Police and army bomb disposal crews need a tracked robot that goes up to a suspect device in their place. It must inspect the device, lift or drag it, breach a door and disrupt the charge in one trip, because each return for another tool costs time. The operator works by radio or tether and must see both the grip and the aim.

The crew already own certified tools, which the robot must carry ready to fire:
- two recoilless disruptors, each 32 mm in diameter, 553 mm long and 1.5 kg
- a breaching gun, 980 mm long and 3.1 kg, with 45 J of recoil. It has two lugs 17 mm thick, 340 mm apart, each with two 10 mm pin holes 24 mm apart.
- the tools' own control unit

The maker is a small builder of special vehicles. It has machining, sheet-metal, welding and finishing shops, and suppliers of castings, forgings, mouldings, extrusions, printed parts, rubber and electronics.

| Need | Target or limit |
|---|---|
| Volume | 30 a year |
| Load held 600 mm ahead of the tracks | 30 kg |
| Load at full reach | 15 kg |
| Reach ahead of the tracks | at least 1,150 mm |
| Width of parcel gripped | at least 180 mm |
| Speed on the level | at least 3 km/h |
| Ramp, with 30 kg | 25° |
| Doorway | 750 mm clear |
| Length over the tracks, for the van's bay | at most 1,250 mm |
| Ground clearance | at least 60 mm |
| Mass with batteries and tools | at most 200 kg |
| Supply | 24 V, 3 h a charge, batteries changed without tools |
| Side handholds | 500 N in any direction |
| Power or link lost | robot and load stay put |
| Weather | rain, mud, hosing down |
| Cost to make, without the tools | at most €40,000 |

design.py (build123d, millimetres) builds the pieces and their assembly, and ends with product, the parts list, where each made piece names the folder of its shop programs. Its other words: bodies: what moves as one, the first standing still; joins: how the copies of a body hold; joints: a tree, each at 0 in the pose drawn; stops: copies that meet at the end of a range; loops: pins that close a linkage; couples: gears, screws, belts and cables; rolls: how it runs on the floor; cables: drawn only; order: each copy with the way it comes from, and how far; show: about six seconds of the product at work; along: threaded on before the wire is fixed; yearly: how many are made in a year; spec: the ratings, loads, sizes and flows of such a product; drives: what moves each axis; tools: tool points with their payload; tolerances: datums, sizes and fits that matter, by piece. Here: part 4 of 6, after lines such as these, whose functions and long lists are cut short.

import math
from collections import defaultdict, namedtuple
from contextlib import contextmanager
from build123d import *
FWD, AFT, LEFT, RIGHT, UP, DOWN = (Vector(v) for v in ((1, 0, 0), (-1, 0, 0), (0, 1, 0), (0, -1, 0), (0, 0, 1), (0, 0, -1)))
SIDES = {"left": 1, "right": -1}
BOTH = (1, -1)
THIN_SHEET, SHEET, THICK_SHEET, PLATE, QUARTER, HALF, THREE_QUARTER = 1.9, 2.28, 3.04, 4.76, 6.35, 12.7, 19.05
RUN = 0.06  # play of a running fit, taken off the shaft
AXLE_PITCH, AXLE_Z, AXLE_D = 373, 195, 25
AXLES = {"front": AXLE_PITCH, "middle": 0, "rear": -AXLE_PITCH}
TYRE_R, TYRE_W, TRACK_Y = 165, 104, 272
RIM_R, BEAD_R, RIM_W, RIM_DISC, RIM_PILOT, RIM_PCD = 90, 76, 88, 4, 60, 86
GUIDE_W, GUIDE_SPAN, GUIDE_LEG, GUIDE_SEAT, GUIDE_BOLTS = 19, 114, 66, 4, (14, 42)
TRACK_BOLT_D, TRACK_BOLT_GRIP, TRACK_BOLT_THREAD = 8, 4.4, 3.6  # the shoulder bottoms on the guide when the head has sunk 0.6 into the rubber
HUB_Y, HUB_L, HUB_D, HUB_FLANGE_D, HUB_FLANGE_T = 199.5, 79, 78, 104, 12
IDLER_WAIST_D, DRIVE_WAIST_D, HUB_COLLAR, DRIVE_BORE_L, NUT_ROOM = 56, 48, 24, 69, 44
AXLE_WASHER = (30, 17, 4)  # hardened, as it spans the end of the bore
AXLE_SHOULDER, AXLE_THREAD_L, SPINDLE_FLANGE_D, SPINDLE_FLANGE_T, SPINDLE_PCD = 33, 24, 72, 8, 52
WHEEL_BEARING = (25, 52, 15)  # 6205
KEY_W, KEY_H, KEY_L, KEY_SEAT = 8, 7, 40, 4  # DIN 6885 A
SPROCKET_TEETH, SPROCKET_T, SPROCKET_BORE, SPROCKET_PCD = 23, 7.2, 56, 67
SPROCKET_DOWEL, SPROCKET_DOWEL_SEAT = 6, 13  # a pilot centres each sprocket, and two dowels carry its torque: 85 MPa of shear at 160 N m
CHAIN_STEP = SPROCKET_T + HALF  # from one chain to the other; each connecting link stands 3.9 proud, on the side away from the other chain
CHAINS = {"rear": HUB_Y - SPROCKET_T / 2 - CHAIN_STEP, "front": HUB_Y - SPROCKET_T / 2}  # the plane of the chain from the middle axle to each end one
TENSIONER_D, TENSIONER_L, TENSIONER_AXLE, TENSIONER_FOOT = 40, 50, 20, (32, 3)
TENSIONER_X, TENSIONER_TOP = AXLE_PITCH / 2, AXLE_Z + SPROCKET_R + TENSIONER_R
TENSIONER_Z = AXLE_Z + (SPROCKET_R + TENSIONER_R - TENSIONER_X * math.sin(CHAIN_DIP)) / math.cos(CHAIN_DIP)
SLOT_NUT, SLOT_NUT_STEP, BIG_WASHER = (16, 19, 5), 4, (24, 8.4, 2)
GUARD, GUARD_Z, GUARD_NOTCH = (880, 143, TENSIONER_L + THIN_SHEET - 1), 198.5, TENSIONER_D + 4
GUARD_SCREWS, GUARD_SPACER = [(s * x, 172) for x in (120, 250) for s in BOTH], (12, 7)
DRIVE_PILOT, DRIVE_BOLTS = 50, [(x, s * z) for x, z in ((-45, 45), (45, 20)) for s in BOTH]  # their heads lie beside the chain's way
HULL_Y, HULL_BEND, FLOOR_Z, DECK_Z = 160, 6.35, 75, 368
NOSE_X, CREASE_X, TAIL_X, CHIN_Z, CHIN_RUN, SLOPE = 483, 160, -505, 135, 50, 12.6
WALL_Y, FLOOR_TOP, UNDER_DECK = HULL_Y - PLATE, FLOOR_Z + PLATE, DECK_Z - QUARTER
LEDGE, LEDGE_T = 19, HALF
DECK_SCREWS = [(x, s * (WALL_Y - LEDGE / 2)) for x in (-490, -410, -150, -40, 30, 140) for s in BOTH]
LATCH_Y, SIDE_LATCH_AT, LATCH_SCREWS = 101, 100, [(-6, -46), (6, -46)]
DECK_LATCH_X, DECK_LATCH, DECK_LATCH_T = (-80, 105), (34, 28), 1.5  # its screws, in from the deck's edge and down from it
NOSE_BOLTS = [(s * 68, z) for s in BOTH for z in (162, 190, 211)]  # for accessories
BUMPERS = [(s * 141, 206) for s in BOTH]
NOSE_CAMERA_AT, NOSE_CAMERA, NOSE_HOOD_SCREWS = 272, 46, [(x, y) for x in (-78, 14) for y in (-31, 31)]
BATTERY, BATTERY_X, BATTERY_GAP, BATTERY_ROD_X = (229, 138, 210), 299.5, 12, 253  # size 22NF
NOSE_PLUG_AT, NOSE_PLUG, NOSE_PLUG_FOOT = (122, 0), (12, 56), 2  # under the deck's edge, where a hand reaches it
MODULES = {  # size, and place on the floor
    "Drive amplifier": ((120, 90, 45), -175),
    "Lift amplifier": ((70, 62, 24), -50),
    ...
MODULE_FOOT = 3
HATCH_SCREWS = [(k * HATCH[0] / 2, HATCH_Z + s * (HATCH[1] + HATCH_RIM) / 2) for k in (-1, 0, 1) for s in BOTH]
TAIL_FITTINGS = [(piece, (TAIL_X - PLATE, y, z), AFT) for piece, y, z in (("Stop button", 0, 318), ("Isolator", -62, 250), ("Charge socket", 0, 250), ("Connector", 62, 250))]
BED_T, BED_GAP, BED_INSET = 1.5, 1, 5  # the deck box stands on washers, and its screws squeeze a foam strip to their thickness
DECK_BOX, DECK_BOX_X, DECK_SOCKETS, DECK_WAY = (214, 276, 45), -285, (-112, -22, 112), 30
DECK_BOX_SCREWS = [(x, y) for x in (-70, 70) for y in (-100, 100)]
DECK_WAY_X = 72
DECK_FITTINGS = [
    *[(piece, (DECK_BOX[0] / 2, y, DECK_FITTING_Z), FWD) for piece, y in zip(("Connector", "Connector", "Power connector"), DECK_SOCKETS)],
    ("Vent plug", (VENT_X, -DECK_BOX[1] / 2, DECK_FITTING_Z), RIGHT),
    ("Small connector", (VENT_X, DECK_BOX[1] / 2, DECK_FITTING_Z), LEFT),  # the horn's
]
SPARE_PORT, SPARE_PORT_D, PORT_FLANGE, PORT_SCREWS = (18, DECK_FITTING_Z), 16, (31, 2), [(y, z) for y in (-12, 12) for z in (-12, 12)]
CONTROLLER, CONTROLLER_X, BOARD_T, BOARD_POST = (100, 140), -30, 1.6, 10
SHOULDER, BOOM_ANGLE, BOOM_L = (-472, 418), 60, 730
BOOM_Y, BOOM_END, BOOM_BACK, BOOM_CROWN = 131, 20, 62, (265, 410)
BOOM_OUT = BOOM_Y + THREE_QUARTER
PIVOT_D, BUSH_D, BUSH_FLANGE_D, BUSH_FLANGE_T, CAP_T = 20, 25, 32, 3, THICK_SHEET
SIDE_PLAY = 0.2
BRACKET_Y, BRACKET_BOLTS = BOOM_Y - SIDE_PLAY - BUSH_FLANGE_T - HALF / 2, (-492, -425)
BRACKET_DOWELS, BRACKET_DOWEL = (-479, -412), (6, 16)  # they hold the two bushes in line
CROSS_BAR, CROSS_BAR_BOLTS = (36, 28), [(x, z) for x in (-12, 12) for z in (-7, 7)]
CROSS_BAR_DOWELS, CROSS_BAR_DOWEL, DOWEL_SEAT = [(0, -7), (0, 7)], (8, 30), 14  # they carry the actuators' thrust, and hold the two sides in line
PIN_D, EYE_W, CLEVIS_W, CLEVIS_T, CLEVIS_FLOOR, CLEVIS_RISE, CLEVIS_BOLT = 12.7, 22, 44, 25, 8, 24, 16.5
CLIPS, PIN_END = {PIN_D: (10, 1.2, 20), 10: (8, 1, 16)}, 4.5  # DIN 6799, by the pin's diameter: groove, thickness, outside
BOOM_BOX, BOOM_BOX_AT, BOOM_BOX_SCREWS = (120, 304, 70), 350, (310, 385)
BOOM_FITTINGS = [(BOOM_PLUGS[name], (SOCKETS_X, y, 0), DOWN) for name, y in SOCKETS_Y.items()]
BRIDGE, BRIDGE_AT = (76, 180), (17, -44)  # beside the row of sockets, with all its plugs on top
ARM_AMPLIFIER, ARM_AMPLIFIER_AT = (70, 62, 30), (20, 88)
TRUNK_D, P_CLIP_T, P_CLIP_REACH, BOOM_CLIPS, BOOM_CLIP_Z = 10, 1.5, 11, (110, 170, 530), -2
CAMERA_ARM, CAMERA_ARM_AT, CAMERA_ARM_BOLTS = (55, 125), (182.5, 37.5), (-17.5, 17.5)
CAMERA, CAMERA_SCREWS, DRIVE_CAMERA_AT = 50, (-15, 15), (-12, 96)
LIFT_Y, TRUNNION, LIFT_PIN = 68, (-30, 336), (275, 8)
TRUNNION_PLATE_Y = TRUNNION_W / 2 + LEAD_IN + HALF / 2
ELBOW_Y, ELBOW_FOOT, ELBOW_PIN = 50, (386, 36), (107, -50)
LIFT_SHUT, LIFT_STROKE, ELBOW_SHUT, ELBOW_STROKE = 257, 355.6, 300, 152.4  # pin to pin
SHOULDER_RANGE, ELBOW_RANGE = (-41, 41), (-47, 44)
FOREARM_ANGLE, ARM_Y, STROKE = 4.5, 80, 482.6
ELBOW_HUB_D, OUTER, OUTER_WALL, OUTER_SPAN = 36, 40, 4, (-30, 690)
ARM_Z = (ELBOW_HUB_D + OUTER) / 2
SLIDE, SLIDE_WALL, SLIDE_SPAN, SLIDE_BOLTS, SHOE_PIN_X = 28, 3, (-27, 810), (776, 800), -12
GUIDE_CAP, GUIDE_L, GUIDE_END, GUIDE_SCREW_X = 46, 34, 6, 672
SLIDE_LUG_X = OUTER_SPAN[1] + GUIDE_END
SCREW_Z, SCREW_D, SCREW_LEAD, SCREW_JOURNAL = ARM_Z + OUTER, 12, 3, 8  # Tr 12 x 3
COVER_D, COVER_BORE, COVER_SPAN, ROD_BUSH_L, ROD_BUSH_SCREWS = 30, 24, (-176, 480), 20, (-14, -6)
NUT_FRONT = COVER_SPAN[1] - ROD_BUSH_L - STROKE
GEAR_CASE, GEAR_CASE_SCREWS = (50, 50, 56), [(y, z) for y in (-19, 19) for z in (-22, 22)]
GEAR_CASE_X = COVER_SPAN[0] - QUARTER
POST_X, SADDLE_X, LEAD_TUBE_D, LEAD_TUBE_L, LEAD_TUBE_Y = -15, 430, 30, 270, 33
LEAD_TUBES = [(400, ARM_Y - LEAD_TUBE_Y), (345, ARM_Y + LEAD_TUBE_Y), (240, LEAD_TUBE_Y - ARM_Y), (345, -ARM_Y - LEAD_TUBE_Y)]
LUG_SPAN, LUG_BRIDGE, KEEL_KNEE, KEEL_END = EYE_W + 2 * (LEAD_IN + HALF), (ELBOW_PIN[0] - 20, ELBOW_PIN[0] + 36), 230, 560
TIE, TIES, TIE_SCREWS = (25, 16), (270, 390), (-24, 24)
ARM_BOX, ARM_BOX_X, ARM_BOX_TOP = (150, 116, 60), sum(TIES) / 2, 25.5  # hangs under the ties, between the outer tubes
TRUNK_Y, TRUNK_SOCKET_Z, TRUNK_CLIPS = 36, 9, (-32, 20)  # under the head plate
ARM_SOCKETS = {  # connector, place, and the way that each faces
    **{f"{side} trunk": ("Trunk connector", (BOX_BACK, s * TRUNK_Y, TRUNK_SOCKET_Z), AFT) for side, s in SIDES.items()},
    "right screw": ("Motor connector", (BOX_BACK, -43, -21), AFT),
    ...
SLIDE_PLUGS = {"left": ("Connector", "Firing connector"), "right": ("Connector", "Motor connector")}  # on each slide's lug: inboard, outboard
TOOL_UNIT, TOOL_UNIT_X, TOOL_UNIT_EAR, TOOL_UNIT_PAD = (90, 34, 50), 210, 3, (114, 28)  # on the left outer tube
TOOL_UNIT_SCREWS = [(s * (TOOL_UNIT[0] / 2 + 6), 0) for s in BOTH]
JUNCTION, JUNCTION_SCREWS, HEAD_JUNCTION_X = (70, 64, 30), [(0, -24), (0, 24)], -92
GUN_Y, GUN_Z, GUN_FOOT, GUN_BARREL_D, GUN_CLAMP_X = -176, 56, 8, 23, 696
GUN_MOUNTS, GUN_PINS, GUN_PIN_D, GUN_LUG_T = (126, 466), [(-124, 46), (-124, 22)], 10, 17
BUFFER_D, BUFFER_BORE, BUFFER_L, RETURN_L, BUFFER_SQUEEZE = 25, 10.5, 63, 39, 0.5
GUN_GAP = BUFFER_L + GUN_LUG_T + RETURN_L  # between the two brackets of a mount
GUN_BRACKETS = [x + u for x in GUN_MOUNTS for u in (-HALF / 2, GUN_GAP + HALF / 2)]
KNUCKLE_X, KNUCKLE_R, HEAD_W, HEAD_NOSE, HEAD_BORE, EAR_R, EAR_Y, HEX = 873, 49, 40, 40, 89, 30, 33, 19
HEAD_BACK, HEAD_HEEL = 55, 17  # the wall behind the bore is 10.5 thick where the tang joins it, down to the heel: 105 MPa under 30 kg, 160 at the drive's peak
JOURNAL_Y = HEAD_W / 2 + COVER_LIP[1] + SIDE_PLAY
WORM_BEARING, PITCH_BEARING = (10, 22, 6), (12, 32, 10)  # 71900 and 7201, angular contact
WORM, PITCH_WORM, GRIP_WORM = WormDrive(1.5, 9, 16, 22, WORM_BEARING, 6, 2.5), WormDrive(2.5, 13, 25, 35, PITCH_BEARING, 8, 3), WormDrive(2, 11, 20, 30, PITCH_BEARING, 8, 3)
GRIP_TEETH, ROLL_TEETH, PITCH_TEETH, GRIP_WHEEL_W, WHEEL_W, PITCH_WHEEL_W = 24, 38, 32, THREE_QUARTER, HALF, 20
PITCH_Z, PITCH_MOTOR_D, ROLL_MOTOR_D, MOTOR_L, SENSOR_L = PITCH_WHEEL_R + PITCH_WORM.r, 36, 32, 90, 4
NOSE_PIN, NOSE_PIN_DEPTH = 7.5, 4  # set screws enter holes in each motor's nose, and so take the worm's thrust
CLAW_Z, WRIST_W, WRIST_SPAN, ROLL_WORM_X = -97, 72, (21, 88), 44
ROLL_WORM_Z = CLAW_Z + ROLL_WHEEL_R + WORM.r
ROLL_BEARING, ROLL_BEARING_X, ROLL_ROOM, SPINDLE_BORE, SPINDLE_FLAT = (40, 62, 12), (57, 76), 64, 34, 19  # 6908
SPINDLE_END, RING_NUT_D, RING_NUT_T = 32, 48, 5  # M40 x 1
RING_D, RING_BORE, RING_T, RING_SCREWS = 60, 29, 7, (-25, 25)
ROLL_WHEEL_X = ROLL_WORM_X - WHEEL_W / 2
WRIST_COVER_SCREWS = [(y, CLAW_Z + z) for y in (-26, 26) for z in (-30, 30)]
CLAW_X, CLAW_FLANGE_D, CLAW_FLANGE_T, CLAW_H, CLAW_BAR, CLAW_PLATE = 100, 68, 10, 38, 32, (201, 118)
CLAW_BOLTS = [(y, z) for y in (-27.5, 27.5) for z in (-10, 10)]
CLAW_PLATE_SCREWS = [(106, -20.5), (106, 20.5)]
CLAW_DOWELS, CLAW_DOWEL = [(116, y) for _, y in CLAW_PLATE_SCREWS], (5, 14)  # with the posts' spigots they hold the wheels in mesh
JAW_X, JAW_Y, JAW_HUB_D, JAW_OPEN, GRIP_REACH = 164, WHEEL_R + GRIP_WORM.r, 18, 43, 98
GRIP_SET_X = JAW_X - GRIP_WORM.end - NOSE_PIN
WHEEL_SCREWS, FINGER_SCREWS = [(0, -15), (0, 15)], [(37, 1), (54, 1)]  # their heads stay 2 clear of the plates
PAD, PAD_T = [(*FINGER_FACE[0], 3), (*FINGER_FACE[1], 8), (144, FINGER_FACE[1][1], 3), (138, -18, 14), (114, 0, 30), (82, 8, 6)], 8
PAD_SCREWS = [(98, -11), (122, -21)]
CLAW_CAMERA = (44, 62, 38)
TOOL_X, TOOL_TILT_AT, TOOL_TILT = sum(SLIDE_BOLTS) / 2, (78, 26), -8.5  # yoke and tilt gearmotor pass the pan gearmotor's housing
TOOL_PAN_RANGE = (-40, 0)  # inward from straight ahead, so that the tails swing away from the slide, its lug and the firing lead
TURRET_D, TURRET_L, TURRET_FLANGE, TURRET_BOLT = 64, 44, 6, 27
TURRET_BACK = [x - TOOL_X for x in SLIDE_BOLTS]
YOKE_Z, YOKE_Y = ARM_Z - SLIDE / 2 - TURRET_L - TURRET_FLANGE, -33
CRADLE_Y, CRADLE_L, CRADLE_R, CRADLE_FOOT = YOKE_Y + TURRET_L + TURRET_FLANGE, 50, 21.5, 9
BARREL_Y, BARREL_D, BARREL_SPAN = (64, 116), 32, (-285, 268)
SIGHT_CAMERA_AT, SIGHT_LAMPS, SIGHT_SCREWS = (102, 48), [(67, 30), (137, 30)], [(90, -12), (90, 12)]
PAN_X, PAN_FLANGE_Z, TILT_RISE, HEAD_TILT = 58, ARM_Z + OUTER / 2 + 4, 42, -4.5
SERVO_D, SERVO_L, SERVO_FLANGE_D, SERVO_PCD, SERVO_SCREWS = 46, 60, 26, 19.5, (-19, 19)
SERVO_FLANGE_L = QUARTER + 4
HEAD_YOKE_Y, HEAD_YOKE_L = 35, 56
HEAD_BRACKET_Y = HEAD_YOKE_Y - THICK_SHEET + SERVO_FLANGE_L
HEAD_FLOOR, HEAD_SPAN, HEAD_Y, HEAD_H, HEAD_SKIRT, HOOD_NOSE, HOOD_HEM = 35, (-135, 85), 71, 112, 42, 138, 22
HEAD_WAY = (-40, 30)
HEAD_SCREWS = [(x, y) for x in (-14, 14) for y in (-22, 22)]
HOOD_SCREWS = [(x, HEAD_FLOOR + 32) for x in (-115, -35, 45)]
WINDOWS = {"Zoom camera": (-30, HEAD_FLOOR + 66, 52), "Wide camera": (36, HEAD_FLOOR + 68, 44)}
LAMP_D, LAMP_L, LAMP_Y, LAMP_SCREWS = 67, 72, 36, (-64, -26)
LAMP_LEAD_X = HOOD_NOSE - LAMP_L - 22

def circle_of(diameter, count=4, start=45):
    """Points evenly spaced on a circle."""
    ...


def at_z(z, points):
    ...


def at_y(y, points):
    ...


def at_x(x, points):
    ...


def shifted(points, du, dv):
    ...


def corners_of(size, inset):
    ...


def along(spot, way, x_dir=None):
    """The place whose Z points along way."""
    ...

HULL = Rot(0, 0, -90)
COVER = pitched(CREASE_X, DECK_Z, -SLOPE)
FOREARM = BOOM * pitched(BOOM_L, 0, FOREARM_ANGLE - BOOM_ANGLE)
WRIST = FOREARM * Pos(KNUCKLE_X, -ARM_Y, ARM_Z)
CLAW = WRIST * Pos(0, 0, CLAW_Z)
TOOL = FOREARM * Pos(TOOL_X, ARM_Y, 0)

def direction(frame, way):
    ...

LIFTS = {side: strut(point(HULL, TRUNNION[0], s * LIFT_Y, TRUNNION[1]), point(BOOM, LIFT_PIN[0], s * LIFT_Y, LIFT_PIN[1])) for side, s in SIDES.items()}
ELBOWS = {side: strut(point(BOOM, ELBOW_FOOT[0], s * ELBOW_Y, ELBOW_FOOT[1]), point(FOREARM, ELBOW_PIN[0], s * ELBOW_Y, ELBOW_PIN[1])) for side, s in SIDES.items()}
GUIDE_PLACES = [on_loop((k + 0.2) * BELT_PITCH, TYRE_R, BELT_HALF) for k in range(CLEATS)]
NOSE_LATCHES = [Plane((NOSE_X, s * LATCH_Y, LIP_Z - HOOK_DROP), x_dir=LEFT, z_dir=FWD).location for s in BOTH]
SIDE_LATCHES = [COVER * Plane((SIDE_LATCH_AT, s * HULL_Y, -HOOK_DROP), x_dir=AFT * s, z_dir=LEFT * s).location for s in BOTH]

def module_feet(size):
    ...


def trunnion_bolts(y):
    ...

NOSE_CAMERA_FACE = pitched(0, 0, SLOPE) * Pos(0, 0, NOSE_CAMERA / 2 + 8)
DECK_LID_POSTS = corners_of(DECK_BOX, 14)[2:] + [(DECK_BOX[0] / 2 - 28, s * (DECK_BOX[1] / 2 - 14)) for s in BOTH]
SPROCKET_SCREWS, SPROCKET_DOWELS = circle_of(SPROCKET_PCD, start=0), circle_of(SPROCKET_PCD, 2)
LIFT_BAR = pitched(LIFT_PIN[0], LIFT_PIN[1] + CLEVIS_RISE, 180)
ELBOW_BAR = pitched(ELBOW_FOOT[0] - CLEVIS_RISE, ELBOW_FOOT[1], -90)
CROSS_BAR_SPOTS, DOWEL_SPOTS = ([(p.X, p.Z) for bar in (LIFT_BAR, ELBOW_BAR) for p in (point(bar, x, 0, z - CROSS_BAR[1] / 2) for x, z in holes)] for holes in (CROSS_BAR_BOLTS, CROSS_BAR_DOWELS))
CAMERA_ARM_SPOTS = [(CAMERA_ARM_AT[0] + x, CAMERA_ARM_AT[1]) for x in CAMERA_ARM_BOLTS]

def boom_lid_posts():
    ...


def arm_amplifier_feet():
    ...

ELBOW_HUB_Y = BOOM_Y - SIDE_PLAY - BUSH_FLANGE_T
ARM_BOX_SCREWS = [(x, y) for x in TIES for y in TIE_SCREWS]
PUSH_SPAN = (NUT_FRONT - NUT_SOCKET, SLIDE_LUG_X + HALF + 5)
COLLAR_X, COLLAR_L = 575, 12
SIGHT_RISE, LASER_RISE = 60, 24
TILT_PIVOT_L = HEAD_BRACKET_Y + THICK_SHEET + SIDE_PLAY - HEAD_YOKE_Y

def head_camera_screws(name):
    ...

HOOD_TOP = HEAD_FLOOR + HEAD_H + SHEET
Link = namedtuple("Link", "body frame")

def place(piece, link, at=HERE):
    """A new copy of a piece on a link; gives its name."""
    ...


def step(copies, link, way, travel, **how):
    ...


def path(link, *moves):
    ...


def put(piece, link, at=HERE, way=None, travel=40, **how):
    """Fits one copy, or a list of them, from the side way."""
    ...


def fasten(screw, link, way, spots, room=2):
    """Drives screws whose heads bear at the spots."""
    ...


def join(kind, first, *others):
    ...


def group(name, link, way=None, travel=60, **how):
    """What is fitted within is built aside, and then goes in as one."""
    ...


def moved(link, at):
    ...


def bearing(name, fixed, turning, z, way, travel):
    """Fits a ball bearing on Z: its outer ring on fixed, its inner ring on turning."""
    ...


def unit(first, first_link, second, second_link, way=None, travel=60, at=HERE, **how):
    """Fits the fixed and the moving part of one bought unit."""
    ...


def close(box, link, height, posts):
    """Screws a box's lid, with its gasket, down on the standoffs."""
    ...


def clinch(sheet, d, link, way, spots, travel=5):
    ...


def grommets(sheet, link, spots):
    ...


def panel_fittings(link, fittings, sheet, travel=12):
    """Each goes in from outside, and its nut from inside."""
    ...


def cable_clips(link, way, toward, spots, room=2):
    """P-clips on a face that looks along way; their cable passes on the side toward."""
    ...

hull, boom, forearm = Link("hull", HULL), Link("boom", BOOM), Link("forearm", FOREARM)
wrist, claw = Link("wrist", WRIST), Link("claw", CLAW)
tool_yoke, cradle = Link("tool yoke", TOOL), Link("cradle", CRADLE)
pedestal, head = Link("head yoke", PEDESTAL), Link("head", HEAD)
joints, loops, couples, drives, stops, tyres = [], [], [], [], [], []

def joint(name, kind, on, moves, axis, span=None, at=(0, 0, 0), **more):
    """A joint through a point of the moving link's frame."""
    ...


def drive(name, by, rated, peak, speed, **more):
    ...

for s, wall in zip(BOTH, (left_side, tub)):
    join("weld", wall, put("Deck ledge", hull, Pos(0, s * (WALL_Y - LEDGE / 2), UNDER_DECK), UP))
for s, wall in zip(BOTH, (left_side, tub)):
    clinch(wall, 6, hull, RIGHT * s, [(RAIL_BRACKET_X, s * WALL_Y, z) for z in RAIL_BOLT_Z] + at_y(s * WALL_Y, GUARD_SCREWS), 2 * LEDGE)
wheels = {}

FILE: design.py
for side, s in SIDES.items():
    out, sprockets = LEFT * s, {}
    tensioners = [moved(hull, along((k * TENSIONER_X, s * HULL_Y, TENSIONER_Z), out)) for k in BOTH]
    for tensioner in tensioners:
        put("Slot nut", tensioner, Pos(0, 0, -PLATE), DOWN, 2 * LEDGE)
    for axle, x in AXLES.items():
        fixed = moved(hull, along((x, 0, AXLE_Z), out))
        wheel = wheels[side, axle] = Link(f"{side} {axle} wheel", fixed.frame)
        joint(wheel.body, "hinge", hull, wheel, UP * s, at=(0, 0, TRACK_Y))
        if axle == "rear":
            motor = unit("Drive gearmotor", moved(fixed, Pos(0, 0, WALL_Y)), "Drive shaft", moved(wheel, Pos(0, 0, WALL_Y)), path=path(hull, -out * 138, UP * 115, -out * 25, UP * 150))
            fasten("Button screw M8x16", hull, out, at_y(s * HULL_Y, shifted(DRIVE_BOLTS, x, AXLE_Z)))
            put("Key", wheel, Plane((AXLE_D / 2 - KEY_SEAT, 0, HUB_Y + DRIVE_BORE_L / 2), x_dir=UP, z_dir=FWD).location, FWD, 10)
            drive(wheel.body, motor, 90, 160, 360, brake=True)
        else:
            put("Wheel spindle", fixed, Pos(0, 0, HULL_Y), UP)
            put("Backing plate", fixed, Pos(0, 0, WALL_Y - PLATE), DOWN)
            fasten("Button screw M6x16", fixed, DOWN, at_z(WALL_Y - PLATE, circle_of(SPINDLE_PCD)), 2 * LEDGE)
        with group(f"{side} {axle} hub", fixed, UP, 130):
            hub_ = put("Drive hub" if axle == "rear" else "Idler hub", wheel, Pos(0, 0, HUB_Y))
            if axle != "rear":
                join("press", hub_, bearing("Wheel bearing", wheel, fixed, HUB_Y, DOWN, 20)[0])
                put("Bearing sleeve", fixed, Pos(0, 0, HUB_Y + WHEEL_BEARING[2]), UP, 50)
                join("press", hub_, bearing("Wheel bearing", wheel, fixed, HUB_Y + HUB_L - WHEEL_BEARING[2], UP, 20)[0])
            z, stack = HUB_Y - CHAIN_STEP * (axle == "rear"), ["Sprocket", "Middle spacer", "Sprocket"] if axle == "middle" else ["Sprocket"]
            length = 40 if axle == "middle" else 20
            join("press", hub_, *put(f"Dowel 6x{length}", wheel, [Pos(*spot) for spot in at_z(z + SPROCKET_DOWEL_SEAT - length, SPROCKET_DOWELS)], DOWN, 30))
            for piece in stack:
                z -= SPROCKET_T if piece == "Sprocket" else HALF
                sprockets.setdefault(axle, []).append(put(piece, wheel, Pos(0, 0, z), DOWN, 30))
            fasten(f"Button screw M6x{length}", wheel, DOWN, at_z(z, SPROCKET_SCREWS))
        holder, face = (wheel, HUB_Y + DRIVE_BORE_L) if axle == "rear" else (fixed, HUB_Y + HUB_L)
        put("Axle washer", holder, Pos(0, 0, face), UP)
        put("Axle nut", holder, Pos(0, 0, face + AXLE_WASHER[2]), UP)
    for end, follows, drives_it, k in (("rear", "middle", "rear", -1), ("front", "front", "middle", 0)):
        chain = put("Short chain", hull, Pos(AXLES[end] / 2, s * CHAINS[end], AXLE_Z), in_place="wound")
        couples.append({"follows": f"{side} {follows} wheel", "drive": f"{side} {drives_it} wheel", "between": [sprockets[follows][k], sprockets[drives_it][k]], "belt": chain})
    for tensioner in tensioners:
        put("Tensioner sleeve", tensioner, way=UP, travel=65)
        put("Chain tensioner", tensioner, Pos(0, 0, TENSIONER_FOOT[1] + SIDE_PLAY), UP, 65)
        put("Big washer M8", tensioner, Pos(0, 0, TENSIONER_L), UP, 10)
        fasten("Button screw M8x60", tensioner, UP, [(0, 0, TENSIONER_L + BIG_WASHER[2])])
    face = s * (HULL_Y + TENSIONER_L + THIN_SHEET)
    put("Guard spacer", hull, [along(spot, out) for spot in at_y(s * HULL_Y, GUARD_SCREWS)], out, 65)
    put("Chain guard", hull, along((0, face, GUARD_Z), -out, FWD * s), out, 140)
    fasten("Button screw M6x60", hull, out, at_y(face, GUARD_SCREWS))

# 3. Power electrics, and the fittings of nose and tail. The hull is not sealed: it drains, and what stands in it is potted.
for name, (size, x) in MODULES.items():
    put(name, hull, Pos(x, 0, FLOOR_TOP), UP, 280)
    fasten("Cap screw M4x8", hull, UP, at_z(FLOOR_TOP + MODULE_FOOT, shifted(module_feet(size), x, 0)))
panel_fittings(hull, TAIL_FITTINGS, PLATE, 48)
fasten("Hex bolt M6x10", hull, FWD, at_x(NOSE_X, NOSE_BOLTS))
fasten("Button screw M8x16", hull, FWD, at_x(NOSE_X, BUMPERS))
put("Lock nut M8", hull, [along(spot, AFT) for spot in at_x(NOSE_X - PLATE, BUMPERS)], AFT, 15)
put("Tail hatch", hull, Pos(TAIL_X - PLATE, 0, 0), AFT)
fasten("Button screw M4x8", hull, AFT, at_x(TAIL_X - PLATE - THICK_SHEET, HATCH_SCREWS))

# 4. The deck, with the shoulder brackets and the two lift actuators.
lifts, lift_cases = {}, {}
with group("deck", hull, UP, 300):
    deck = put("Deck", hull)
    put("Nose plug", hull, Pos(*NOSE_PLUG_AT, UNDER_DECK), DOWN, 10)
    fasten("Button screw M4x8", hull, DOWN, [(NOSE_PLUG_AT[0], NOSE_PLUG_AT[1] + NOSE_PLUG[0], UNDER_DECK - NOSE_PLUG_FOOT)])
    for side, s in SIDES.items():
        y, (frame, length) = s * LIFT_Y, LIFTS[side]
        bracket = put("Shoulder bracket", hull, Pos(0, s * BRACKET_Y, 0), UP)
        join("press", bracket, *put("Dowel 6x16", hull, [Pos(x, s * BRACKET_Y, UNDER_DECK) for x in BRACKET_DOWELS], DOWN, 18))
        fasten("Cap screw M8x20", hull, DOWN, [(x, s * BRACKET_Y, UNDER_DECK) for x in BRACKET_BOLTS])
        join("press", bracket, put("Pivot bush", hull, along((SHOULDER[0], s * (BRACKET_Y + HALF / 2), SHOULDER[1]), LEFT * s), LEFT * s, 15))
        case, rod = Link(f"{side} lift case", frame), Link(f"{side} lift rod", frame * Pos(length, 0, 0))
        lift_cases[side] = moved(case, Rot(90 + 90 * s, 0, 0))
        lifts[side] = unit("Lift actuator", lift_cases[side], "Lift rod", rod, AFT, 480)
        joint(f"{side} trunnion", "hinge", hull, case, LEFT, [-12, 3])
        joint(f"{side} lift stroke", "slide", case, rod, FWD, [LIFT_SHUT - length, LIFT_SHUT + LIFT_STROKE - length])
        loops.append({"between": [rod.body, "boom"], "at": tuple(rod.frame.position), "axis": tuple(direction(HULL, LEFT))})
        for k in BOTH:
            put("Trunnion plate", hull, Pos(0, y + k * TRUNNION_PLATE_Y, 0), LEFT * k, 14)
        put("Boot plate", hull, Pos(0, y, DECK_Z), direction(HULL.inverse() * frame, FWD), 450)
        fasten("Black cap screw M6x20", hull, UP, at_z(DECK_Z + THICK_SHEET, trunnion_bolts(y)))
        join("press", lifts[side][0], put("Boot", Link(case.body, HULL), Pos(0, y, DECK_Z + THICK_SHEET), direction(HULL.inverse() * frame, FWD), 450))
fasten("Button screw M6x20", hull, UP, at_z(DECK_Z, DECK_SCREWS))
for s in BOTH:
    put("Deck latch", hull, [Pos(x, s * HULL_Y, DECK_Z) * Rot(0, 0, 90 - 90 * s) for x in DECK_LATCH_X], UP, 45)
    fasten("Button screw M4x8", hull, UP, [(x, s * (HULL_Y - DECK_LATCH[0]), DECK_Z + DECK_LATCH_T) for x in DECK_LATCH_X])
    fasten("Button screw M4x6", hull, LEFT * s, [(x, s * (HULL_Y + DECK_LATCH_T), DECK_Z - DECK_LATCH[1]) for x in DECK_LATCH_X])
# Shoulder and elbow each have two actuators, kept in step by their potentiometers; "by" names the left one
drive("shoulder", lifts["left"], 1200, 1500, 6)  # 2 x 3.3 kN on a lever of 185 at least

deck_box = moved(hull, Pos(DECK_BOX_X, 0, DECK_Z + BED_GAP))
put("Washer M5", deck_box, [Pos(*spot) for spot in at_z(-BED_GAP, DECK_BOX_SCREWS)], UP, 5)
with group("deck box", deck_box, path=path(hull, UP * 3, LEFT * 320)):
    box = put("Deck box", deck_box)
    posts = shifted(corners_of(CONTROLLER, 5), CONTROLLER_X, 0)
    join("press", box, *put("Standoff M3x10", deck_box, [Pos(*p) for p in at_z(0, posts)], DOWN, 12))
    join("press", box, *put("Standoff M4x45", deck_box, [Pos(*p) for p in at_z(0, DECK_LID_POSTS)], DOWN, 47))
    port_screws = shifted(PORT_SCREWS, *SPARE_PORT)
    clinch(box, 3, deck_box, AFT, at_x(DECK_BOX[0] / 2 - SHEET, port_screws))
    panel_fittings(deck_box, DECK_FITTINGS, SHEET)
    put("Controller board", deck_box, Pos(CONTROLLER_X, 0, BOARD_POST), UP)
    fasten("Cap screw M3x8", deck_box, UP, at_z(BOARD_POST + BOARD_T, posts))
    put("Port cap", deck_box, along((DECK_BOX[0] / 2, *SPARE_PORT), FWD), FWD, 10)
    fasten("Button screw M3x6", deck_box, FWD, at_x(DECK_BOX[0] / 2 + PORT_FLANGE[1], port_screws))
    join("glue", box, put("Deck box bed", deck_box, way=DOWN, travel=10))
fasten("Button screw M5x10", deck_box, UP, at_z(SHEET, DECK_BOX_SCREWS))
join("press", deck, put("Deck gland", deck_box, Pos(DECK_WAY_X, 0, SHEET), UP))
close("Deck box", deck_box, DECK_BOX[2], DECK_LID_POSTS)


def pin(link, spot, way, clear, piece="Clevis pin", grip=CLEVIS_W):
    """An actuator's pin, which goes in from the side way, and its two clips; clear is the side that lies open."""
    put(piece, link, along(spot, way), path=path(link, way * (grip + PIN_END + 1), clear * 150))
    put("Pin clip", link, [along(Vector(spot) + side * (grip / 2 + SIDE_PLAY), side, -clear) for side in (LEFT, RIGHT)], clear, 150)


def pivot(link, x):
    """A shaft through both boom sides, with a cap at each end; a set screw in each side keeps it from turning."""
    put("Pivot shaft", link, along((x, 0, 0), LEFT), LEFT, 2 * BOOM_OUT + 5)
    for s in BOTH:
        put("Shaft cap", link, along((x, s * BOOM_OUT, 0), LEFT * s), LEFT * s, 10)
        fasten("Button screw M8x20", link, LEFT * s, [(x, s * (BOOM_OUT + CAP_T), 0)])
        fasten("Set screw M6x10", link, UP, [(x, s * (BOOM_Y + BOOM_OUT) / 2, (PIVOT_D - RUN) / 2 + 10)])


# 5. The boom, with its box and the drive camera.
boom_box = moved(boom, Pos(BOOM_BOX_AT, 0, BOOM_BACK))
with group("boom", boom, UP, 200):
    put("Boom side", boom, Pos(0, -BOOM_Y - THREE_QUARTER / 2, 0))
    for name, bar, y in (("lift", moved(boom, LIFT_BAR), LIFT_Y), ("elbow", moved(boom, ELBOW_BAR), ELBOW_Y)):
        with group(f"{name} bar", boom, LEFT, 30):
            cross_bar = put("Cross bar", bar)
            put("Clevis", bar, [Pos(0, s * y, 0) for s in BOTH], UP)
            fasten("Cap screw M6x40", bar, DOWN, [(0, s * y + k * CLEVIS_BOLT, -CROSS_BAR[1]) for s in BOTH for k in BOTH])
            for s in BOTH:
                seats = at_y(s * (BOOM_Y - DOWEL_SEAT), shifted(CROSS_BAR_DOWELS, 0, -CROSS_BAR[1] / 2))
                join("press", cross_bar, *put("Dowel 8x30", bar, [along(spot, LEFT * s) for spot in seats], LEFT * s, 20))
    put("Boom side", boom, Pos(0, BOOM_Y + THREE_QUARTER / 2, 0), LEFT)
    for s in BOTH:
        fasten("Black cap screw M6x35", boom, LEFT * s, at_y(s * BOOM_OUT, CROSS_BAR_SPOTS))
        cable_clips(boom, RIGHT * s, DOWN, [(x, s * BOOM_Y, BOOM_CLIP_Z) for x in BOOM_CLIPS])
    arm = moved(boom, Pos(CAMERA_ARM_AT[0], -BOOM_Y, CAMERA_ARM_AT[1]))
    put("Camera arm", arm, way=UP)
    fasten("Button screw M5x30", boom, RIGHT, at_y(-BOOM_OUT, CAMERA_ARM_SPOTS))
    put("Camera", arm, along((*DRIVE_CAMERA_AT, -HALF / 2), DOWN), DOWN)
    fasten("Cap screw M4x20", arm, UP, [(DRIVE_CAMERA_AT[0], DRIVE_CAMERA_AT[1] + y, HALF / 2) for y in CAMERA_SCREWS])
    posts = shifted(corners_of(BRIDGE, 5), *BRIDGE_AT)
    with group("boom box", boom, UP, 70):
        boom_pan = put("Boom box", boom_box)
        join("press", boom_pan, *put("Standoff M3x10", boom_box, [Pos(*p) for p in at_z(0, posts)], DOWN, 12))
        join("press", boom_pan, *put("Standoff M4x70", boom_box, [Pos(*p) for p in at_z(0, boom_lid_posts())], DOWN, 72))
        clinch(boom_pan, 4, boom_box, DOWN, at_z(0, arm_amplifier_feet()))
        panel_fittings(boom_box, BOOM_FITTINGS, SHEET)
    fasten("Cap screw M5x16", boom, UP, [(x, s * (BOOM_Y + BOOM_OUT) / 2, BOOM_BACK + SHEET) for x in BOOM_BOX_SCREWS for s in BOTH])
    put("Arm amplifier", boom_box, Pos(*ARM_AMPLIFIER_AT, SHEET), UP, 70)
    fasten("Cap screw M4x8", boom_box, UP, at_z(SHEET + MODULE_FOOT, arm_amplifier_feet()))
    put("Bridge board", boom_box, Pos(*BRIDGE_AT, BOARD_POST), UP, 70)
    fasten("Cap screw M3x8", boom_box, UP, at_z(BOARD_POST + BOARD_T, posts))
    close("Boom box", boom_box, BOOM_BOX[2], boom_lid_posts())
pivot(boom, 0)
joint("shoulder", "hinge", hull, boom, RIGHT, SHOULDER_RANGE)
elbows, elbow_cases = {}, {}
for side, s in SIDES.items():
    lift_pin, inward = Vector(LIFT_PIN[0], s * LIFT_Y, LIFT_PIN[1]), RIGHT * s
    put("Load pin", boom, along(lift_pin, inward, UP), path=path(boom, inward * (CLEVIS_W + PIN_END + 1), DOWN * 150))
    put("Pin clip", boom, along(lift_pin - inward * (CLEVIS_W / 2 + SIDE_PLAY), -inward, UP), DOWN, 150)
    frame, length = ELBOWS[side]
    case, rod = Link(f"{side} elbow case", frame), Link(f"{side} elbow rod", frame * Pos(length, 0, 0))
    elbows[side], elbow_cases[side] = unit("Elbow actuator", case, "Elbow rod", rod, FWD, 60), case
    pin(boom, (ELBOW_FOOT[0], s * ELBOW_Y, ELBOW_FOOT[1]), LEFT * s, (DOWN + AFT / 3).normalized())
    joint(f"{side} elbow foot", "hinge", boom, case, LEFT, [-10, 4])
    joint(f"{side} elbow stroke", "slide", case, rod, FWD, [ELBOW_SHUT - length, ELBOW_SHUT + ELBOW_STROKE - length])
    loops.append({"between": [rod.body, "forearm"], "at": tuple(rod.frame.position), "axis": tuple(direction(HULL, LEFT))})
drive("elbow", elbows["left"], 780, 1000, 5, brake=True)  # 2 x 8.5 kN on a lever of 46 at least; 10.3 mm/s on the longest, 118, takes 8 A

# 6. The forearm frame is TIG welded and coated; both telescopes are built into it on the bench.
slides, lugs, lead_tubes = {}, {}, []
pad = moved(forearm, along((TOOL_UNIT_X, ARM_Y + OUTER / 2, ARM_Z), LEFT))
with group("forearm", forearm, UP, 150):
    elbow_hub = put("Elbow hub", forearm, along((0, 0, 0), LEFT))
    outers, inner_lugs = {}, []
    for side, s in SIDES.items():
        outer = outers[side] = put("Outer tube", forearm, Pos(0, s * ARM_Y, ARM_Z), UP)
        outer_lug, inner_lug = (put(piece, forearm, Pos(0, s * (ELBOW_Y + k * (LUG_SPAN - HALF) / 2), 0), FWD) for piece, k in (("Keel plate", 1), ("Lug plate", -1)))
        join("weld", outer, elbow_hub, outer_lug)
        join("weld", elbow_hub, outer_lug, inner_lug)
        inner_lugs.append(inner_lug)
    join("weld", put("Lug bridge", forearm, Pos(0, 0, ELBOW_HUB_D / 2), UP), *outers.values(), *inner_lugs)
    for tie in put("Frame tie", forearm, [Pos(x, 0, ARM_BOX_TOP) for x in TIES], UP):
        join("weld", tie, *outers.values())
    join("weld", outers["left"], put("Unit pad", pad, way=UP))
    join("weld", put("Head plate", forearm, Pos(PAN_X, 0, ARM_Z + OUTER / 2), UP), *outers.values())
    join("weld", outers["right"], *put("Gun bracket", forearm, [Pos(x, 0, 0) for x in GUN_BRACKETS], RIGHT))
    for side, s in SIDES.items():
        axis = moved(forearm, Pos(0, s * ARM_Y, SCREW_Z))
        holders = put("Tube post", axis, Pos(POST_X, 0, 0), UP), put("Tube saddle", axis, Pos(SADDLE_X, 0, 0), UP)
        join("weld", outers[side], *holders)
        cover = put("Screw cover", axis, along((COVER_SPAN[0], 0, 0), FWD), FWD, 640)
        join("weld", cover, *holders, put("Motor flange", axis, Pos(GEAR_CASE_X, 0, 0), AFT))
        lead_tubes += put("Lead tube", forearm, [along((x, y, SCREW_Z), FWD) for x, y in LEAD_TUBES if y * s > 0], FWD, 280)
        join("weld", holders[1], *lead_tubes[0 if s > 0 else 2:])
    for lead_tube, (x, y) in zip(lead_tubes, LEAD_TUBES):
        join("press", lead_tube, *[put("Edge ring", forearm, along((end, y, SCREW_Z), way), way, 10) for end, way in ((x, AFT), (x + LEAD_TUBE_L, FWD))])
    for s in BOTH:
        cable_clips(forearm, DOWN, RIGHT * s, [(PAN_X + x, s * (TRUNK_Y + P_CLIP_REACH), ARM_Z + OUTER / 2 - QUARTER) for x in TRUNK_CLIPS], 120)
        join("press", elbow_hub, put("Pivot bush", forearm, along((0, s * ELBOW_HUB_Y, 0), LEFT * s), LEFT * s, 15))
    for side, s in SIDES.items():
        axis = moved(forearm, Pos(0, s * ARM_Y, SCREW_Z))
        slide = slides[side] = Link(f"{side} slide", FOREARM * Pos(0, s * ARM_Y, ARM_Z))
        rod, rotor = moved(slide, Pos(0, 0, SCREW_Z - ARM_Z)), Link(f"{side} lead screw", axis.frame * along((GEAR_CASE_X, 0, 0), FWD))
        with group(f"{side} screw", axis, AFT, 960):
            push = put("Push tube", rod, along((PUSH_SPAN[0], 0, 0), FWD))
            nut = put("Lead nut", rod, along((NUT_FRONT, 0, 0), FWD), AFT, 20)
            join("solder", push, nut)  # silver soldered by torch
            lead = put("Lead screw", rotor, way=DOWN, travel=670)
        motor = place("Screw gearmotor", axis, Pos(GEAR_CASE_X, 0, 0)), place("Hollow shaft", rotor, Pos(0, 0, -GEAR_CASE[0] - 2))
        step([*motor, place("Disc motor", axis, along((GEAR_CASE_X - GEAR_CASE[0] / 2, GEAR_CASE[1] / 2, 12), LEFT))], axis, AFT, 70)
        fasten("Cap screw M4x12", axis, FWD, at_x(COVER_SPAN[0], GEAR_CASE_SCREWS))
        put("Lock nut M8", rotor, along((0, 0, -GEAR_CASE[0] - 2), DOWN), DOWN, 15)
        bush = put("Rod bush", axis, along((COVER_SPAN[1], 0, 0), FWD), FWD, 260)
        fasten("Button screw M3x5", axis, UP, [(COVER_SPAN[1] + x, 0, COVER_D / 2) for x in ROD_BUSH_SCREWS])
        with group(f"{side} slide", slide, FWD, 740):
            turned = moved(slide, Rot(45 - 45 * s, 0, 0))  # the right tube's bolt holes lie level
            inner = put("Slide tube", turned)
            lugs[side] = put("Slide lug", slide, Pos(SLIDE_LUG_X + HALF / 2, 0, 0) * Rot(0, 0, 90 - 90 * s), FWD, 130)
            join("weld", inner, lugs[side])
            guide = put("Slide guide", Link("forearm", slide.frame), Pos(OUTER_SPAN[1], 0, 0), AFT, 740)
            put("Slide shoe", turned, Pos(SLIDE_SPAN[0], 0, 0), AFT, 50)
            join("press", inner, put("Shoe pin", turned, along((SHOE_PIN_X, -SLIDE / 2, 0), LEFT), LEFT, 32))
        for k in BOTH:
            fasten("Button screw M4x8", Link("forearm", slide.frame), LEFT * k, [(GUIDE_SCREW_X, k * GUIDE_CAP / 2, 0)])
        fasten("Cap screw M5x35", rod, UP, [(SLIDE_LUG_X + HALF / 2, 0, 15)])
        join("press", push, put("Push tube plug", rod, along((PUSH_SPAN[1], 0, 0), FWD), FWD, 10))
        for piece, k in zip(SLIDE_PLUGS[side], (-s, s)):
            put(piece, rod, along((SLIDE_LUG_X + HALF, k * LEAD_TUBE_Y, 0), FWD), FWD, 12)
        name = {"left": "tool extension", "right": "claw extension"}[side]
        joint(name, "slide", forearm, slide, FWD, [0, STROKE], at=(OUTER_SPAN[1], 0, 0))
        joint(rotor.body, "hinge", forearm, rotor, UP)
        couples.append({"follows": rotor.body, "drive": name, "ratio": -360 / SCREW_LEAD, "between": [lead, nut], "unit": True})
        stops += [{"joint": name, "at": 0, "between": [lugs[side], guide]}, {"joint": name, "at": STROKE, "between": [nut, bush]}]
        drive(name, motor, *{"left": (500, 800), "right": (1500, 2000)}[side], 16)
    put("Forearm box", forearm, way=DOWN, travel=60)
    fasten("Cap screw M4x25", forearm, UP, at_z(ARM_BOX_TOP + TIE[1], ARM_BOX_SCREWS))
    for piece, spot, way in ARM_SOCKETS.values():
        put(piece, forearm, along(spot, way), way, 12)
    put("Tool control unit", pad, Pos(0, 0, QUARTER), UP)
    fasten("Button screw M5x8", pad, UP, at_z(QUARTER + TOOL_UNIT_EAR, TOOL_UNIT_SCREWS))
    pan_motor = unit("Head gearmotor", moved(forearm, Pos(PAN_X, 0, PAN_FLANGE_Z - SERVO_FLANGE_L)), "Head flange", moved(pedestal, Pos(0, 0, -SERVO_FLANGE_L)), DOWN, 60)
    fasten("Button screw M4x12", forearm, UP, [(PAN_X + x, 0, ARM_Z + OUTER / 2) for x in SERVO_SCREWS])
pivot(boom, BOOM_L)
for s in BOTH:
    pin(forearm, (ELBOW_PIN[0], s * ELBOW_Y, ELBOW_PIN[1]), LEFT * s, DOWN, "Lug pin", LUG_SPAN)
joint("elbow", "hinge", boom, forearm, RIGHT, ELBOW_RANGE)


@contextmanager
def worm_drive(name, case, face, size=WORM, *cap):
    """All goes into a bore from -Z: the far bearing; then, after what is fitted within, the worm, which screws in through its wheel; then the gearmotor."""
    rotor, piece = Link(f"{name.lower()} worm", case.frame), "Worm" if size is WORM else f"{name} worm"
    bearings, travel, fitted = f"{piece.split()[0]} bearing", face + size.end + 2, {}
    far = bearing(bearings, case, rotor, size.half, DOWN, travel)[1]
    yield fitted
    with group(rotor.body, case, DOWN, travel):
        fitted["worm"] = put(piece, rotor)
        join("press", fitted["worm"], far, bearing(bearings, case, rotor, -size.end, DOWN, 12)[1])
    fitted["motor"] = place(f"{name} motor", case), place(f"{name} motor shaft", rotor)
    step([*fitted["motor"], *[place(part, case, along((0, 0, SENSOR_L - face - MOTOR_L), DOWN)) for part in cap]], case, DOWN, face)
    joint(rotor.body, "hinge", case, rotor, UP)


# 7. Wrist and claw.
knuckle = Link("right slide", WRIST)

with group("hand", knuckle, FWD, 70):
    wrist_head = put("Wrist head", knuckle)
    with worm_drive("Pitch", moved(knuckle, along((0, 0, PITCH_Z), FWD)), HEAD_BACK, PITCH_WORM, "Pitch sensor cap") as pitch:
        pitch_wheel = put("Pitch wheel", wrist, along((0, 0, 0), LEFT), LEFT, 45)
    for side, s in SIDES.items():
        face = moved(knuckle, along((0, s * HEAD_W / 2, 0), LEFT * s))
        with group(f"{side} knuckle cover", face, UP, 15):
            knuckle_cover = put("Knuckle cover", face)
            join("press", knuckle_cover, put("Knuckle bush", face, way=DOWN, travel=15))
        join("press", wrist_head, knuckle_cover)
        put("Knuckle washer", wrist, along((0, s * JOURNAL_Y, 0), LEFT * s), LEFT * s, 10)
        fasten("Set screw M6x8", knuckle, LEFT * s, [(NOSE_PIN - HEAD_BACK, s * (PITCH_BEARING[1] / 2 - NOSE_PIN_DEPTH + 8), PITCH_Z)])
    with group("wrist", wrist, DOWN, 100):
        wrist_body = put("Wrist body", wrist)
        axis, spindle = moved(wrist, along((0, 0, CLAW_Z), FWD)), moved(claw, along((0, 0, 0), FWD, UP))
        join("press", wrist_body, bearing("Roll bearing", axis, spindle, ROLL_BEARING_X[0], DOWN, 50)[0])
        put("Roll spacer", spindle, Pos(0, 0, ROLL_BEARING_X[0] + ROLL_BEARING[2]), UP)
        join("press", wrist_body, bearing("Roll bearing", axis, spindle, ROLL_BEARING_X[1], UP, 20)[0])
        put("Roll spindle", spindle, way=UP, travel=60)
        with worm_drive("Roll", moved(wrist, along((ROLL_WORM_X, 0, ROLL_WORM_Z), LEFT)), WRIST_W / 2, WORM, "Roll sensor cap") as roll:
            roll_wheel = put("Roll wheel", spindle, Pos(0, 0, ROLL_WHEEL_X), DOWN)
        put("Ring nut", spindle, Pos(0, 0, ROLL_WHEEL_X - RING_NUT_T), DOWN)
        fasten("Set screw M6x35", wrist, FWD, [(ROLL_WORM_X + WORM_BEARING[1] / 2 - NOSE_PIN_DEPTH + 35, NOSE_PIN - WRIST_W / 2, ROLL_WORM_Z)])
        with group("grip", claw, FWD, 85):
            claw_body = put("Claw body", claw)
            with worm_drive("Grip", moved(claw, along((JAW_X, 0, 0), FWD)), JAW_X - CLAW_X, GRIP_WORM) as grip:
                for k in BOTH:
                    seats = at_z(k * (CLAW_H / 2 + QUARTER - CLAW_DOWEL[1] - SIDE_PLAY), CLAW_DOWELS)
                    join("press", claw_body, *put("Dowel 5x14", claw, [along(spot, UP * k) for spot in seats], UP * k, 12))
            for s in BOTH:
                fasten("Set screw M6x20", claw, LEFT * s, [(GRIP_SET_X, s * (GRIP_WORM.bearing[1] / 2 - NOSE_PIN_DEPTH + 20), 0)])
        fasten("Cap screw M4x40", claw, FWD, at_x(CLAW_X + CLAW_BAR, CLAW_BOLTS))
        jaws = {}
        for side, s in SIDES.items():
            jaw = jaws[side] = Link(f"{side} jaw", CLAW * Rot(90 - 90 * s, 0, 0) * Pos(JAW_X, JAW_Y, 0))
            with group(jaw.body, jaw, LEFT, 60):  # the wheel comes into mesh from the side
                grip_wheel = put("Grip wheel", jaw)
                finger = put("Finger", jaw, way=FWD)
                for k in BOTH:
                    put("Jaw link", jaw, Pos(0, 0, k * (GRIP_WHEEL_W + PLATE) / 2), UP * k, 15)
                    fasten("Button screw M5x12", jaw, UP * k, at_z(k * (GRIP_WHEEL_W / 2 + PLATE), WHEEL_SCREWS + FINGER_SCREWS))
                    put("Finger pad", jaw, Pos(0, 0, k * (HALF + PAD_T) / 2), UP * k, 10)
                    fasten("Button screw M3x12", jaw, UP * k, at_z(k * (HALF / 2 + PAD_T), PAD_SCREWS))
                join("glue", finger, put("Finger liner", jaw, way=RIGHT, travel=20))
                put("Jaw post", Link("claw", jaw.frame), way=UP, travel=50)
            joint("grip" if s > 0 else jaw.body, "hinge", claw, jaw, UP, [0, JAW_OPEN])
            couples.append({"follows": "grip worm", "drive": "grip", "ratio": GRIP_TEETH, "between": [grip["worm"], grip_wheel], "unit": True} if s > 0 else
                           {"follows": jaw.body, "drive": "grip worm", "ratio": 1 / GRIP_TEETH, "between": [grip_wheel, grip["worm"]], "unit": True})
        outside = CLAW_H / 2 + QUARTER
        for k in BOTH:
            put("Claw plate", claw, Pos(0, 0, k * (CLAW_H + QUARTER) / 2), UP * k, 10)
            put("Washer M5", claw, [along((JAW_X, s * JAW_Y, k * outside), UP * k) for s in BOTH], UP * k, 5)
            fasten("Button screw M5x12", claw, UP * k, [(JAW_X, s * JAW_Y, k * (outside + BED_GAP)) for s in BOTH])
        fasten("Button screw M4x16", claw, DOWN, at_z(-outside, CLAW_PLATE_SCREWS))
        put("Claw camera", claw, Pos(0, 0, outside), UP, 10)
        fasten("Cap screw M4x50", claw, UP, at_z(outside + CLAW_CAMERA[2] - 4, CLAW_PLATE_SCREWS))
        ring = unit("Slip ring", moved(axis, Pos(0, 0, WRIST_SPAN[0])), "Slip ring rotor", moved(spindle, Pos(0, 0, WRIST_SPAN[0])), DOWN, 20)
        join("glue", ring[1], "Roll spindle-1")
        put("Wrist cover", wrist, way=AFT)
        fasten("Button screw M3x8", wrist, AFT, at_x(WRIST_SPAN[0] - SHEET, WRIST_COVER_SCREWS + [(y, CLAW_Z) for y in RING_SCREWS]))
    put("Knuckle shaft", wrist, along((0, 0, 0), LEFT), LEFT, 2 * EAR_Y + 2)
    for s in BOTH:
        put("Knuckle cap", wrist, along((0, s * EAR_Y, 0), LEFT * s), LEFT * s, 10)
        fasten("Button screw M6x16", wrist, LEFT * s, [(0, s * (EAR_Y + CAP_T), 0)])
fasten("Button screw M6x20", slides["right"], LEFT, [(x, SLIDE / 2, 0) for x in SLIDE_BOLTS])
joint("wrist pitch", "hinge", knuckle, wrist, RIGHT, [-90, 90], after={"claw extension": 200})
joint("claw roll", "hinge", wrist, claw, FWD, at=(WRIST_SPAN[1], 0, 0))
couples.append({"follows": "pitch worm", "drive": "wrist pitch", "ratio": PITCH_TEETH, "between": [pitch["worm"], pitch_wheel], "unit": True})
couples.append({"follows": "roll worm", "drive": "claw roll", "ratio": ROLL_TEETH, "between": [roll["worm"], roll_wheel], "unit": True})
drive("wrist pitch", pitch["motor"], 110, 130, 9)  # 8 N m x 32 x 0.44; 30 kg puts 2 kN on the teeth, 120 MPa at their root
drive("claw roll", roll["motor"], 20, 30, 30)  # 1.4 N m x 38 x 0.4
drive("grip", grip["motor"], 30, 34, 8)  # each jaw: 6 N m x 24 x 0.43 / 2; at the peak 106 MPa at the teeth's root, and 2.8 kN of thrust on the far bearing

# 8. The tool mount with its two disruptors, and the breaching gun.
put("Slide plug", slides["left"], Pos(SLIDE_SPAN[1], 0, 0), FWD, 60)
with group("tool mount", tool_yoke, DOWN, 100):
    put("Tool yoke", tool_yoke)
    pan_at = Plane((0, 0, ARM_Z - SLIDE / 2), x_dir=FWD, z_dir=DOWN).location
    tool_pan = unit("Mount gearmotor", Link("left slide", TOOL * pan_at), "Mount flange", moved(tool_yoke, pan_at), DOWN, 60)
    fasten("Button screw M5x12", tool_yoke, DOWN, [(s * TURRET_BOLT, 0, YOKE_Z - QUARTER) for s in BOTH])
    tilt_at = Plane((TOOL_TILT_AT[0], YOKE_Y, TOOL_TILT_AT[1]), x_dir=AFT, z_dir=LEFT).location
    tool_tilt = unit("Mount gearmotor", moved(tool_yoke, tilt_at), "Mount flange", moved(cradle, along((0, YOKE_Y, 0), LEFT, DOWN)), UP, 60)
    fasten("Button screw M6x16", tool_yoke, RIGHT, [(TOOL_TILT_AT[0] + k, YOKE_Y - QUARTER, TOOL_TILT_AT[1]) for k in TURRET_BACK])
    put("Barrel cradle", cradle, way=LEFT)
    fasten("Cap screw M5x14", cradle, LEFT, [(0, CRADLE_Y + CRADLE_FOOT, s * TURRET_BOLT) for s in BOTH])
    sight = moved(cradle, Pos(CRADLE_L / 2, 0, 0))
    with group("sight", sight, FWD, 20):
        put("Sight plate", sight)
        put("Camera", sight, along((QUARTER, *SIGHT_CAMERA_AT), FWD, DOWN), FWD)
        fasten("Cap screw M4x12", sight, AFT, [(0, SIGHT_CAMERA_AT[0] + y, SIGHT_CAMERA_AT[1]) for y in CAMERA_SCREWS])
        put("Aiming lamp", sight, [along(p, FWD) for p in at_x(QUARTER, SIGHT_LAMPS)], FWD, 10)
    fasten("Cap screw M5x16", sight, FWD, at_x(QUARTER, SIGHT_SCREWS))
    for y in BARREL_Y:
        step([place(piece, cradle, along((0, y, 0), FWD)) for piece in ("Disruptor", "Disruptor tail", "Disruptor cap")], cradle, FWD, 380)
        fasten("Set screw M6x6", cradle, UP, [(k * 14, y, BARREL_D / 2 + 6) for k in BOTH])
fasten("Cap screw M6x40", slides["left"], UP, [(x, 0, SLIDE / 2) for x in SLIDE_BOLTS])
joint("tool pan", "hinge", slides["left"], tool_yoke, UP, TOOL_PAN_RANGE, at=(0, 0, YOKE_Z), after={"tool extension": STROKE, "claw extension": 0})
joint("tool tilt", "hinge", tool_yoke, cradle, RIGHT, [-40, 40], at=(0, CRADLE_Y, 0), after={"tool extension": STROKE})
drive("tool pan", tool_pan, 20, 30, 5)
drive("tool tilt", tool_tilt, 20, 30, 5)

gun = moved(forearm, Pos(0, GUN_Y, 0))
unit("Breaching gun", gun, "Gun solenoid", gun, RIGHT, 60, Pos(14, 0, GUN_FOOT))
for face in GUN_MOUNTS:
    for piece, x in (("Gun buffer", face), ("Return buffer", face + BUFFER_L + GUN_LUG_T)):
        put(piece, forearm, along((x - BUFFER_SQUEEZE, *GUN_PINS[0]), FWD), DOWN, 70)
    for middle in at_x(face + GUN_GAP / 2, GUN_PINS):
        put("Gun pin", forearm, along(middle, FWD), path=path(forearm, FWD * (GUN_GAP + 2 * HALF + PIN_END + 2), DOWN * 120))
        put("Gun pin clip", forearm, [along(Vector(middle) + end * (GUN_GAP / 2 + HALF + SIDE_PLAY), end, UP) for end in (FWD, AFT)], DOWN, 120)
put("Gun collar", gun, along((COLLAR_X, 0, GUN_Z), FWD), FWD, 380)
fasten("Set screw M5x12", gun, DOWN, [(COLLAR_X + COLLAR_L / 2, 0, GUN_Z - GUN_BARREL_D / 2 - 12)])
sight = moved(gun, Pos(GUN_CLAMP_X, 0, GUN_Z))
with group("gun sight", sight, FWD, 260):
    put("Gun sight plate", sight)
    put("Camera", sight, along((HALF, 0, SIGHT_RISE), FWD, DOWN), FWD)
    fasten("Cap screw M4x20", sight, AFT, [(0, y, SIGHT_RISE) for y in CAMERA_SCREWS])
    put("Aiming lamp", sight, along((HALF, 0, LASER_RISE), FWD), FWD, 10)
fasten("Set screw M6x10", sight, DOWN, [(HALF / 2, 0, -GUN_BARREL_D / 2 - 10)])

# 9. The camera head.
with group("head yoke", pedestal, UP):
    head_yoke = put("Head yoke", pedestal)
    clinch(head_yoke, 5, pedestal, RIGHT, [(0, HEAD_YOKE_Y - THICK_SHEET, TILT_RISE)])
    join("press", head_yoke, put("Cable bush", pedestal, Pos(0, 0, THICK_SHEET), UP, 8))
fasten("Button screw M3x8", pedestal, UP, at_z(THICK_SHEET, circle_of(SERVO_PCD)))
tilt_at = along((0, THICK_SHEET - HEAD_YOKE_Y, 0), RIGHT)
tilt_motor = place("Head gearmotor", pedestal, Pos(0, 0, TILT_RISE) * tilt_at), place("Head flange", head, tilt_at)
step(tilt_motor, pedestal, UP, 50)
fasten("Button screw M4x10", pedestal, RIGHT, [(x, -HEAD_YOKE_Y, TILT_RISE) for x in SERVO_SCREWS])
with group("head bracket", head, UP, 60):
    clinch(put("Head bracket", head), 4, head, DOWN, at_z(HEAD_FLOOR - THICK_SHEET, HEAD_SCREWS))
fasten("Button screw M3x8", head, RIGHT, at_y(-HEAD_BRACKET_Y - THICK_SHEET, circle_of(SERVO_PCD)))
put("Tilt pivot", pedestal, along((0, HEAD_YOKE_Y, TILT_RISE), LEFT), LEFT, 20)
fasten("Button screw M5x20", pedestal, LEFT, [(0, HEAD_YOKE_Y + TILT_PIVOT_L + 4, TILT_RISE)])
with group("head tray", head, UP):
    tray = put("Head tray", head)
    grommets(tray, head, [(*HEAD_WAY, HEAD_FLOOR + SHEET)])
    clinch(tray, 4, head, DOWN, at_z(HEAD_FLOOR, shifted(JUNCTION_SCREWS, HEAD_JUNCTION_X, 0)))
    for s in BOTH:
        clinch(tray, 3, head, RIGHT * s, at_y(s * (HEAD_Y - SHEET), HOOD_SCREWS))
fasten("Button screw M4x8", head, UP, at_z(HEAD_FLOOR + SHEET, HEAD_SCREWS))
junction = moved(head, Pos(HEAD_JUNCTION_X, 0, HEAD_FLOOR + SHEET))
put("Junction box", junction, way=UP, travel=120)
fasten("Cap screw M4x30", junction, UP, at_z(JUNCTION[2] - 5, JUNCTION_SCREWS))
for name, (y, z, d) in WINDOWS.items():
    put(name, head, Pos(HEAD_SPAN[1] - SHEET, y, z), AFT, 12)
    fasten("Button screw M3x8", head, FWD, at_x(HEAD_SPAN[1], head_camera_screws(name)))
with group("hood", head, UP, 100):
    grommets(put("Head hood", head), head, [(LAMP_LEAD_X, s * LAMP_Y, HOOD_TOP) for s in BOTH])
    for s, lamp, *face in ((-1, "Halogen lamp", "Halogen reflector", "Halogen glass"), (1, "LED lamp", "LED array")):
        on_hood = moved(head, Pos(HOOD_NOSE, s * LAMP_Y, HOOD_TOP))
        step([place(lamp, on_hood), *[place(piece, on_hood, along((0, 0, LAMP_D / 2), FWD)) for piece in face]], on_hood, UP, 10)
        fasten("Button screw M4x10", on_hood, DOWN, [(x, 0, -SHEET) for x in LAMP_SCREWS])
for s in BOTH:
    fasten("Button screw M3x6", head, LEFT * s, at_y(s * (HEAD_Y + SHEET), HOOD_SCREWS))
joint("camera pan", "hinge", forearm, pedestal, UP, [-175, 175])
joint("camera tilt", "hinge", pedestal, head, RIGHT, [-28, 24])  # on its low pedestal the head meets the forearms' tubes beyond this; panned aside, the controller keeps to 20 each way
drive("camera pan", pan_motor, 3, 4.5, 30)
drive("camera tilt", tilt_motor, 3, 4.5, 30)

# 10. Batteries, front cover and latches.
put("Battery rod", hull, Pos(BATTERY_ROD_X, 0, FLOOR_TOP), UP, 280)
put("Battery", hull, [Pos(BATTERY_X, s * (BATTERY[1] + BATTERY_GAP) / 2, FLOOR_TOP) * Rot(0, 0, 90 - 90 * s) for s in BOTH], UP, 280)
put("Battery bar", hull, Pos(BATTERY_ROD_X, 0, FLOOR_TOP + BATTERY[2]), UP)
put("Wave washer", hull, Pos(BATTERY_ROD_X, 0, FLOOR_TOP + BATTERY[2] + PLATE), UP)
put("Wing nut", hull, Pos(BATTERY_ROD_X, 0, FLOOR_TOP + BATTERY[2] + PLATE + 0.5), UP)
lid_ = moved(hull, COVER)
with group("front cover", lid_, UP, 60):
    front_cover = put("Front cover", lid_)
    grommets(front_cover, lid_, [(NOSE_CAMERA_AT - 48, 0, 0)])
    hood = moved(lid_, Pos(NOSE_CAMERA_AT, 0, 0))
    clinch(front_cover, 4, hood, DOWN, at_z(-SHEET, NOSE_HOOD_SCREWS))
    nose_hood = put("Nose hood", hood, way=UP)
    fasten("Button screw M4x8", hood, UP, at_z(3, NOSE_HOOD_SCREWS))
    join("glue", nose_hood, put("Nose camera", moved(hood, NOSE_CAMERA_FACE), way=FWD))
for latch in NOSE_LATCHES + SIDE_LATCHES:
    join("clamp", put("Draw latch", moved(hull, latch), way=UP, travel=10), front_cover)
    fasten("Button screw M4x6", moved(hull, latch), UP, at_z(1.5, LATCH_SCREWS))

# 11. Tracks and wheels. The tyres go in soft, and are inflated when the outer guides are on; their pressure tensions the belts.
for side, s in SIDES.items():
    track, out = moved(hull, Pos(0, s * TRACK_Y, AXLE_Z)), LEFT * s

    def guides(edge):
        """One row of guides, slid into the belt's grooves from its edge and bolted through the belt."""
        row = [at * Pos(0, 0, GUIDE_SEAT) * Rot(0, 0, 90 - 90 * edge.Y) for at in GUIDE_PLACES]
        put("Track guide", track, row, edge, 60)
        for at in row:
            fasten("Track bolt", moved(track, at), UP, [(0, y, TRACK_BOLT_GRIP) for y in GUIDE_BOLTS])

    with group(f"{side} track", track, out, 150):
        carcass, belt = put("Belt carcass", track), put("Track belt", track, in_place="poured")  # the rubber is moulded round its carcass
        join("overmould", belt, carcass)
        guides(-out)
    for axle in AXLES:
        wheel = moved(wheels[side, axle], Pos(0, 0, TRACK_Y))
        tyres.append([wheel.body, unit("Rim", wheel, "Tyre", wheel, UP, 120)[1]])
        fasten("Hex bolt M8x16", wheel, UP, at_z(RIM_DISC / 2, circle_of(RIM_PCD)))
    guides(out)
    (front, front_tyre), _, (rear, rear_tyre) = tyres[-3:]
    couples.append({"follows": front, "drive": rear, "between": [front_tyre, rear_tyre], "belt": belt})
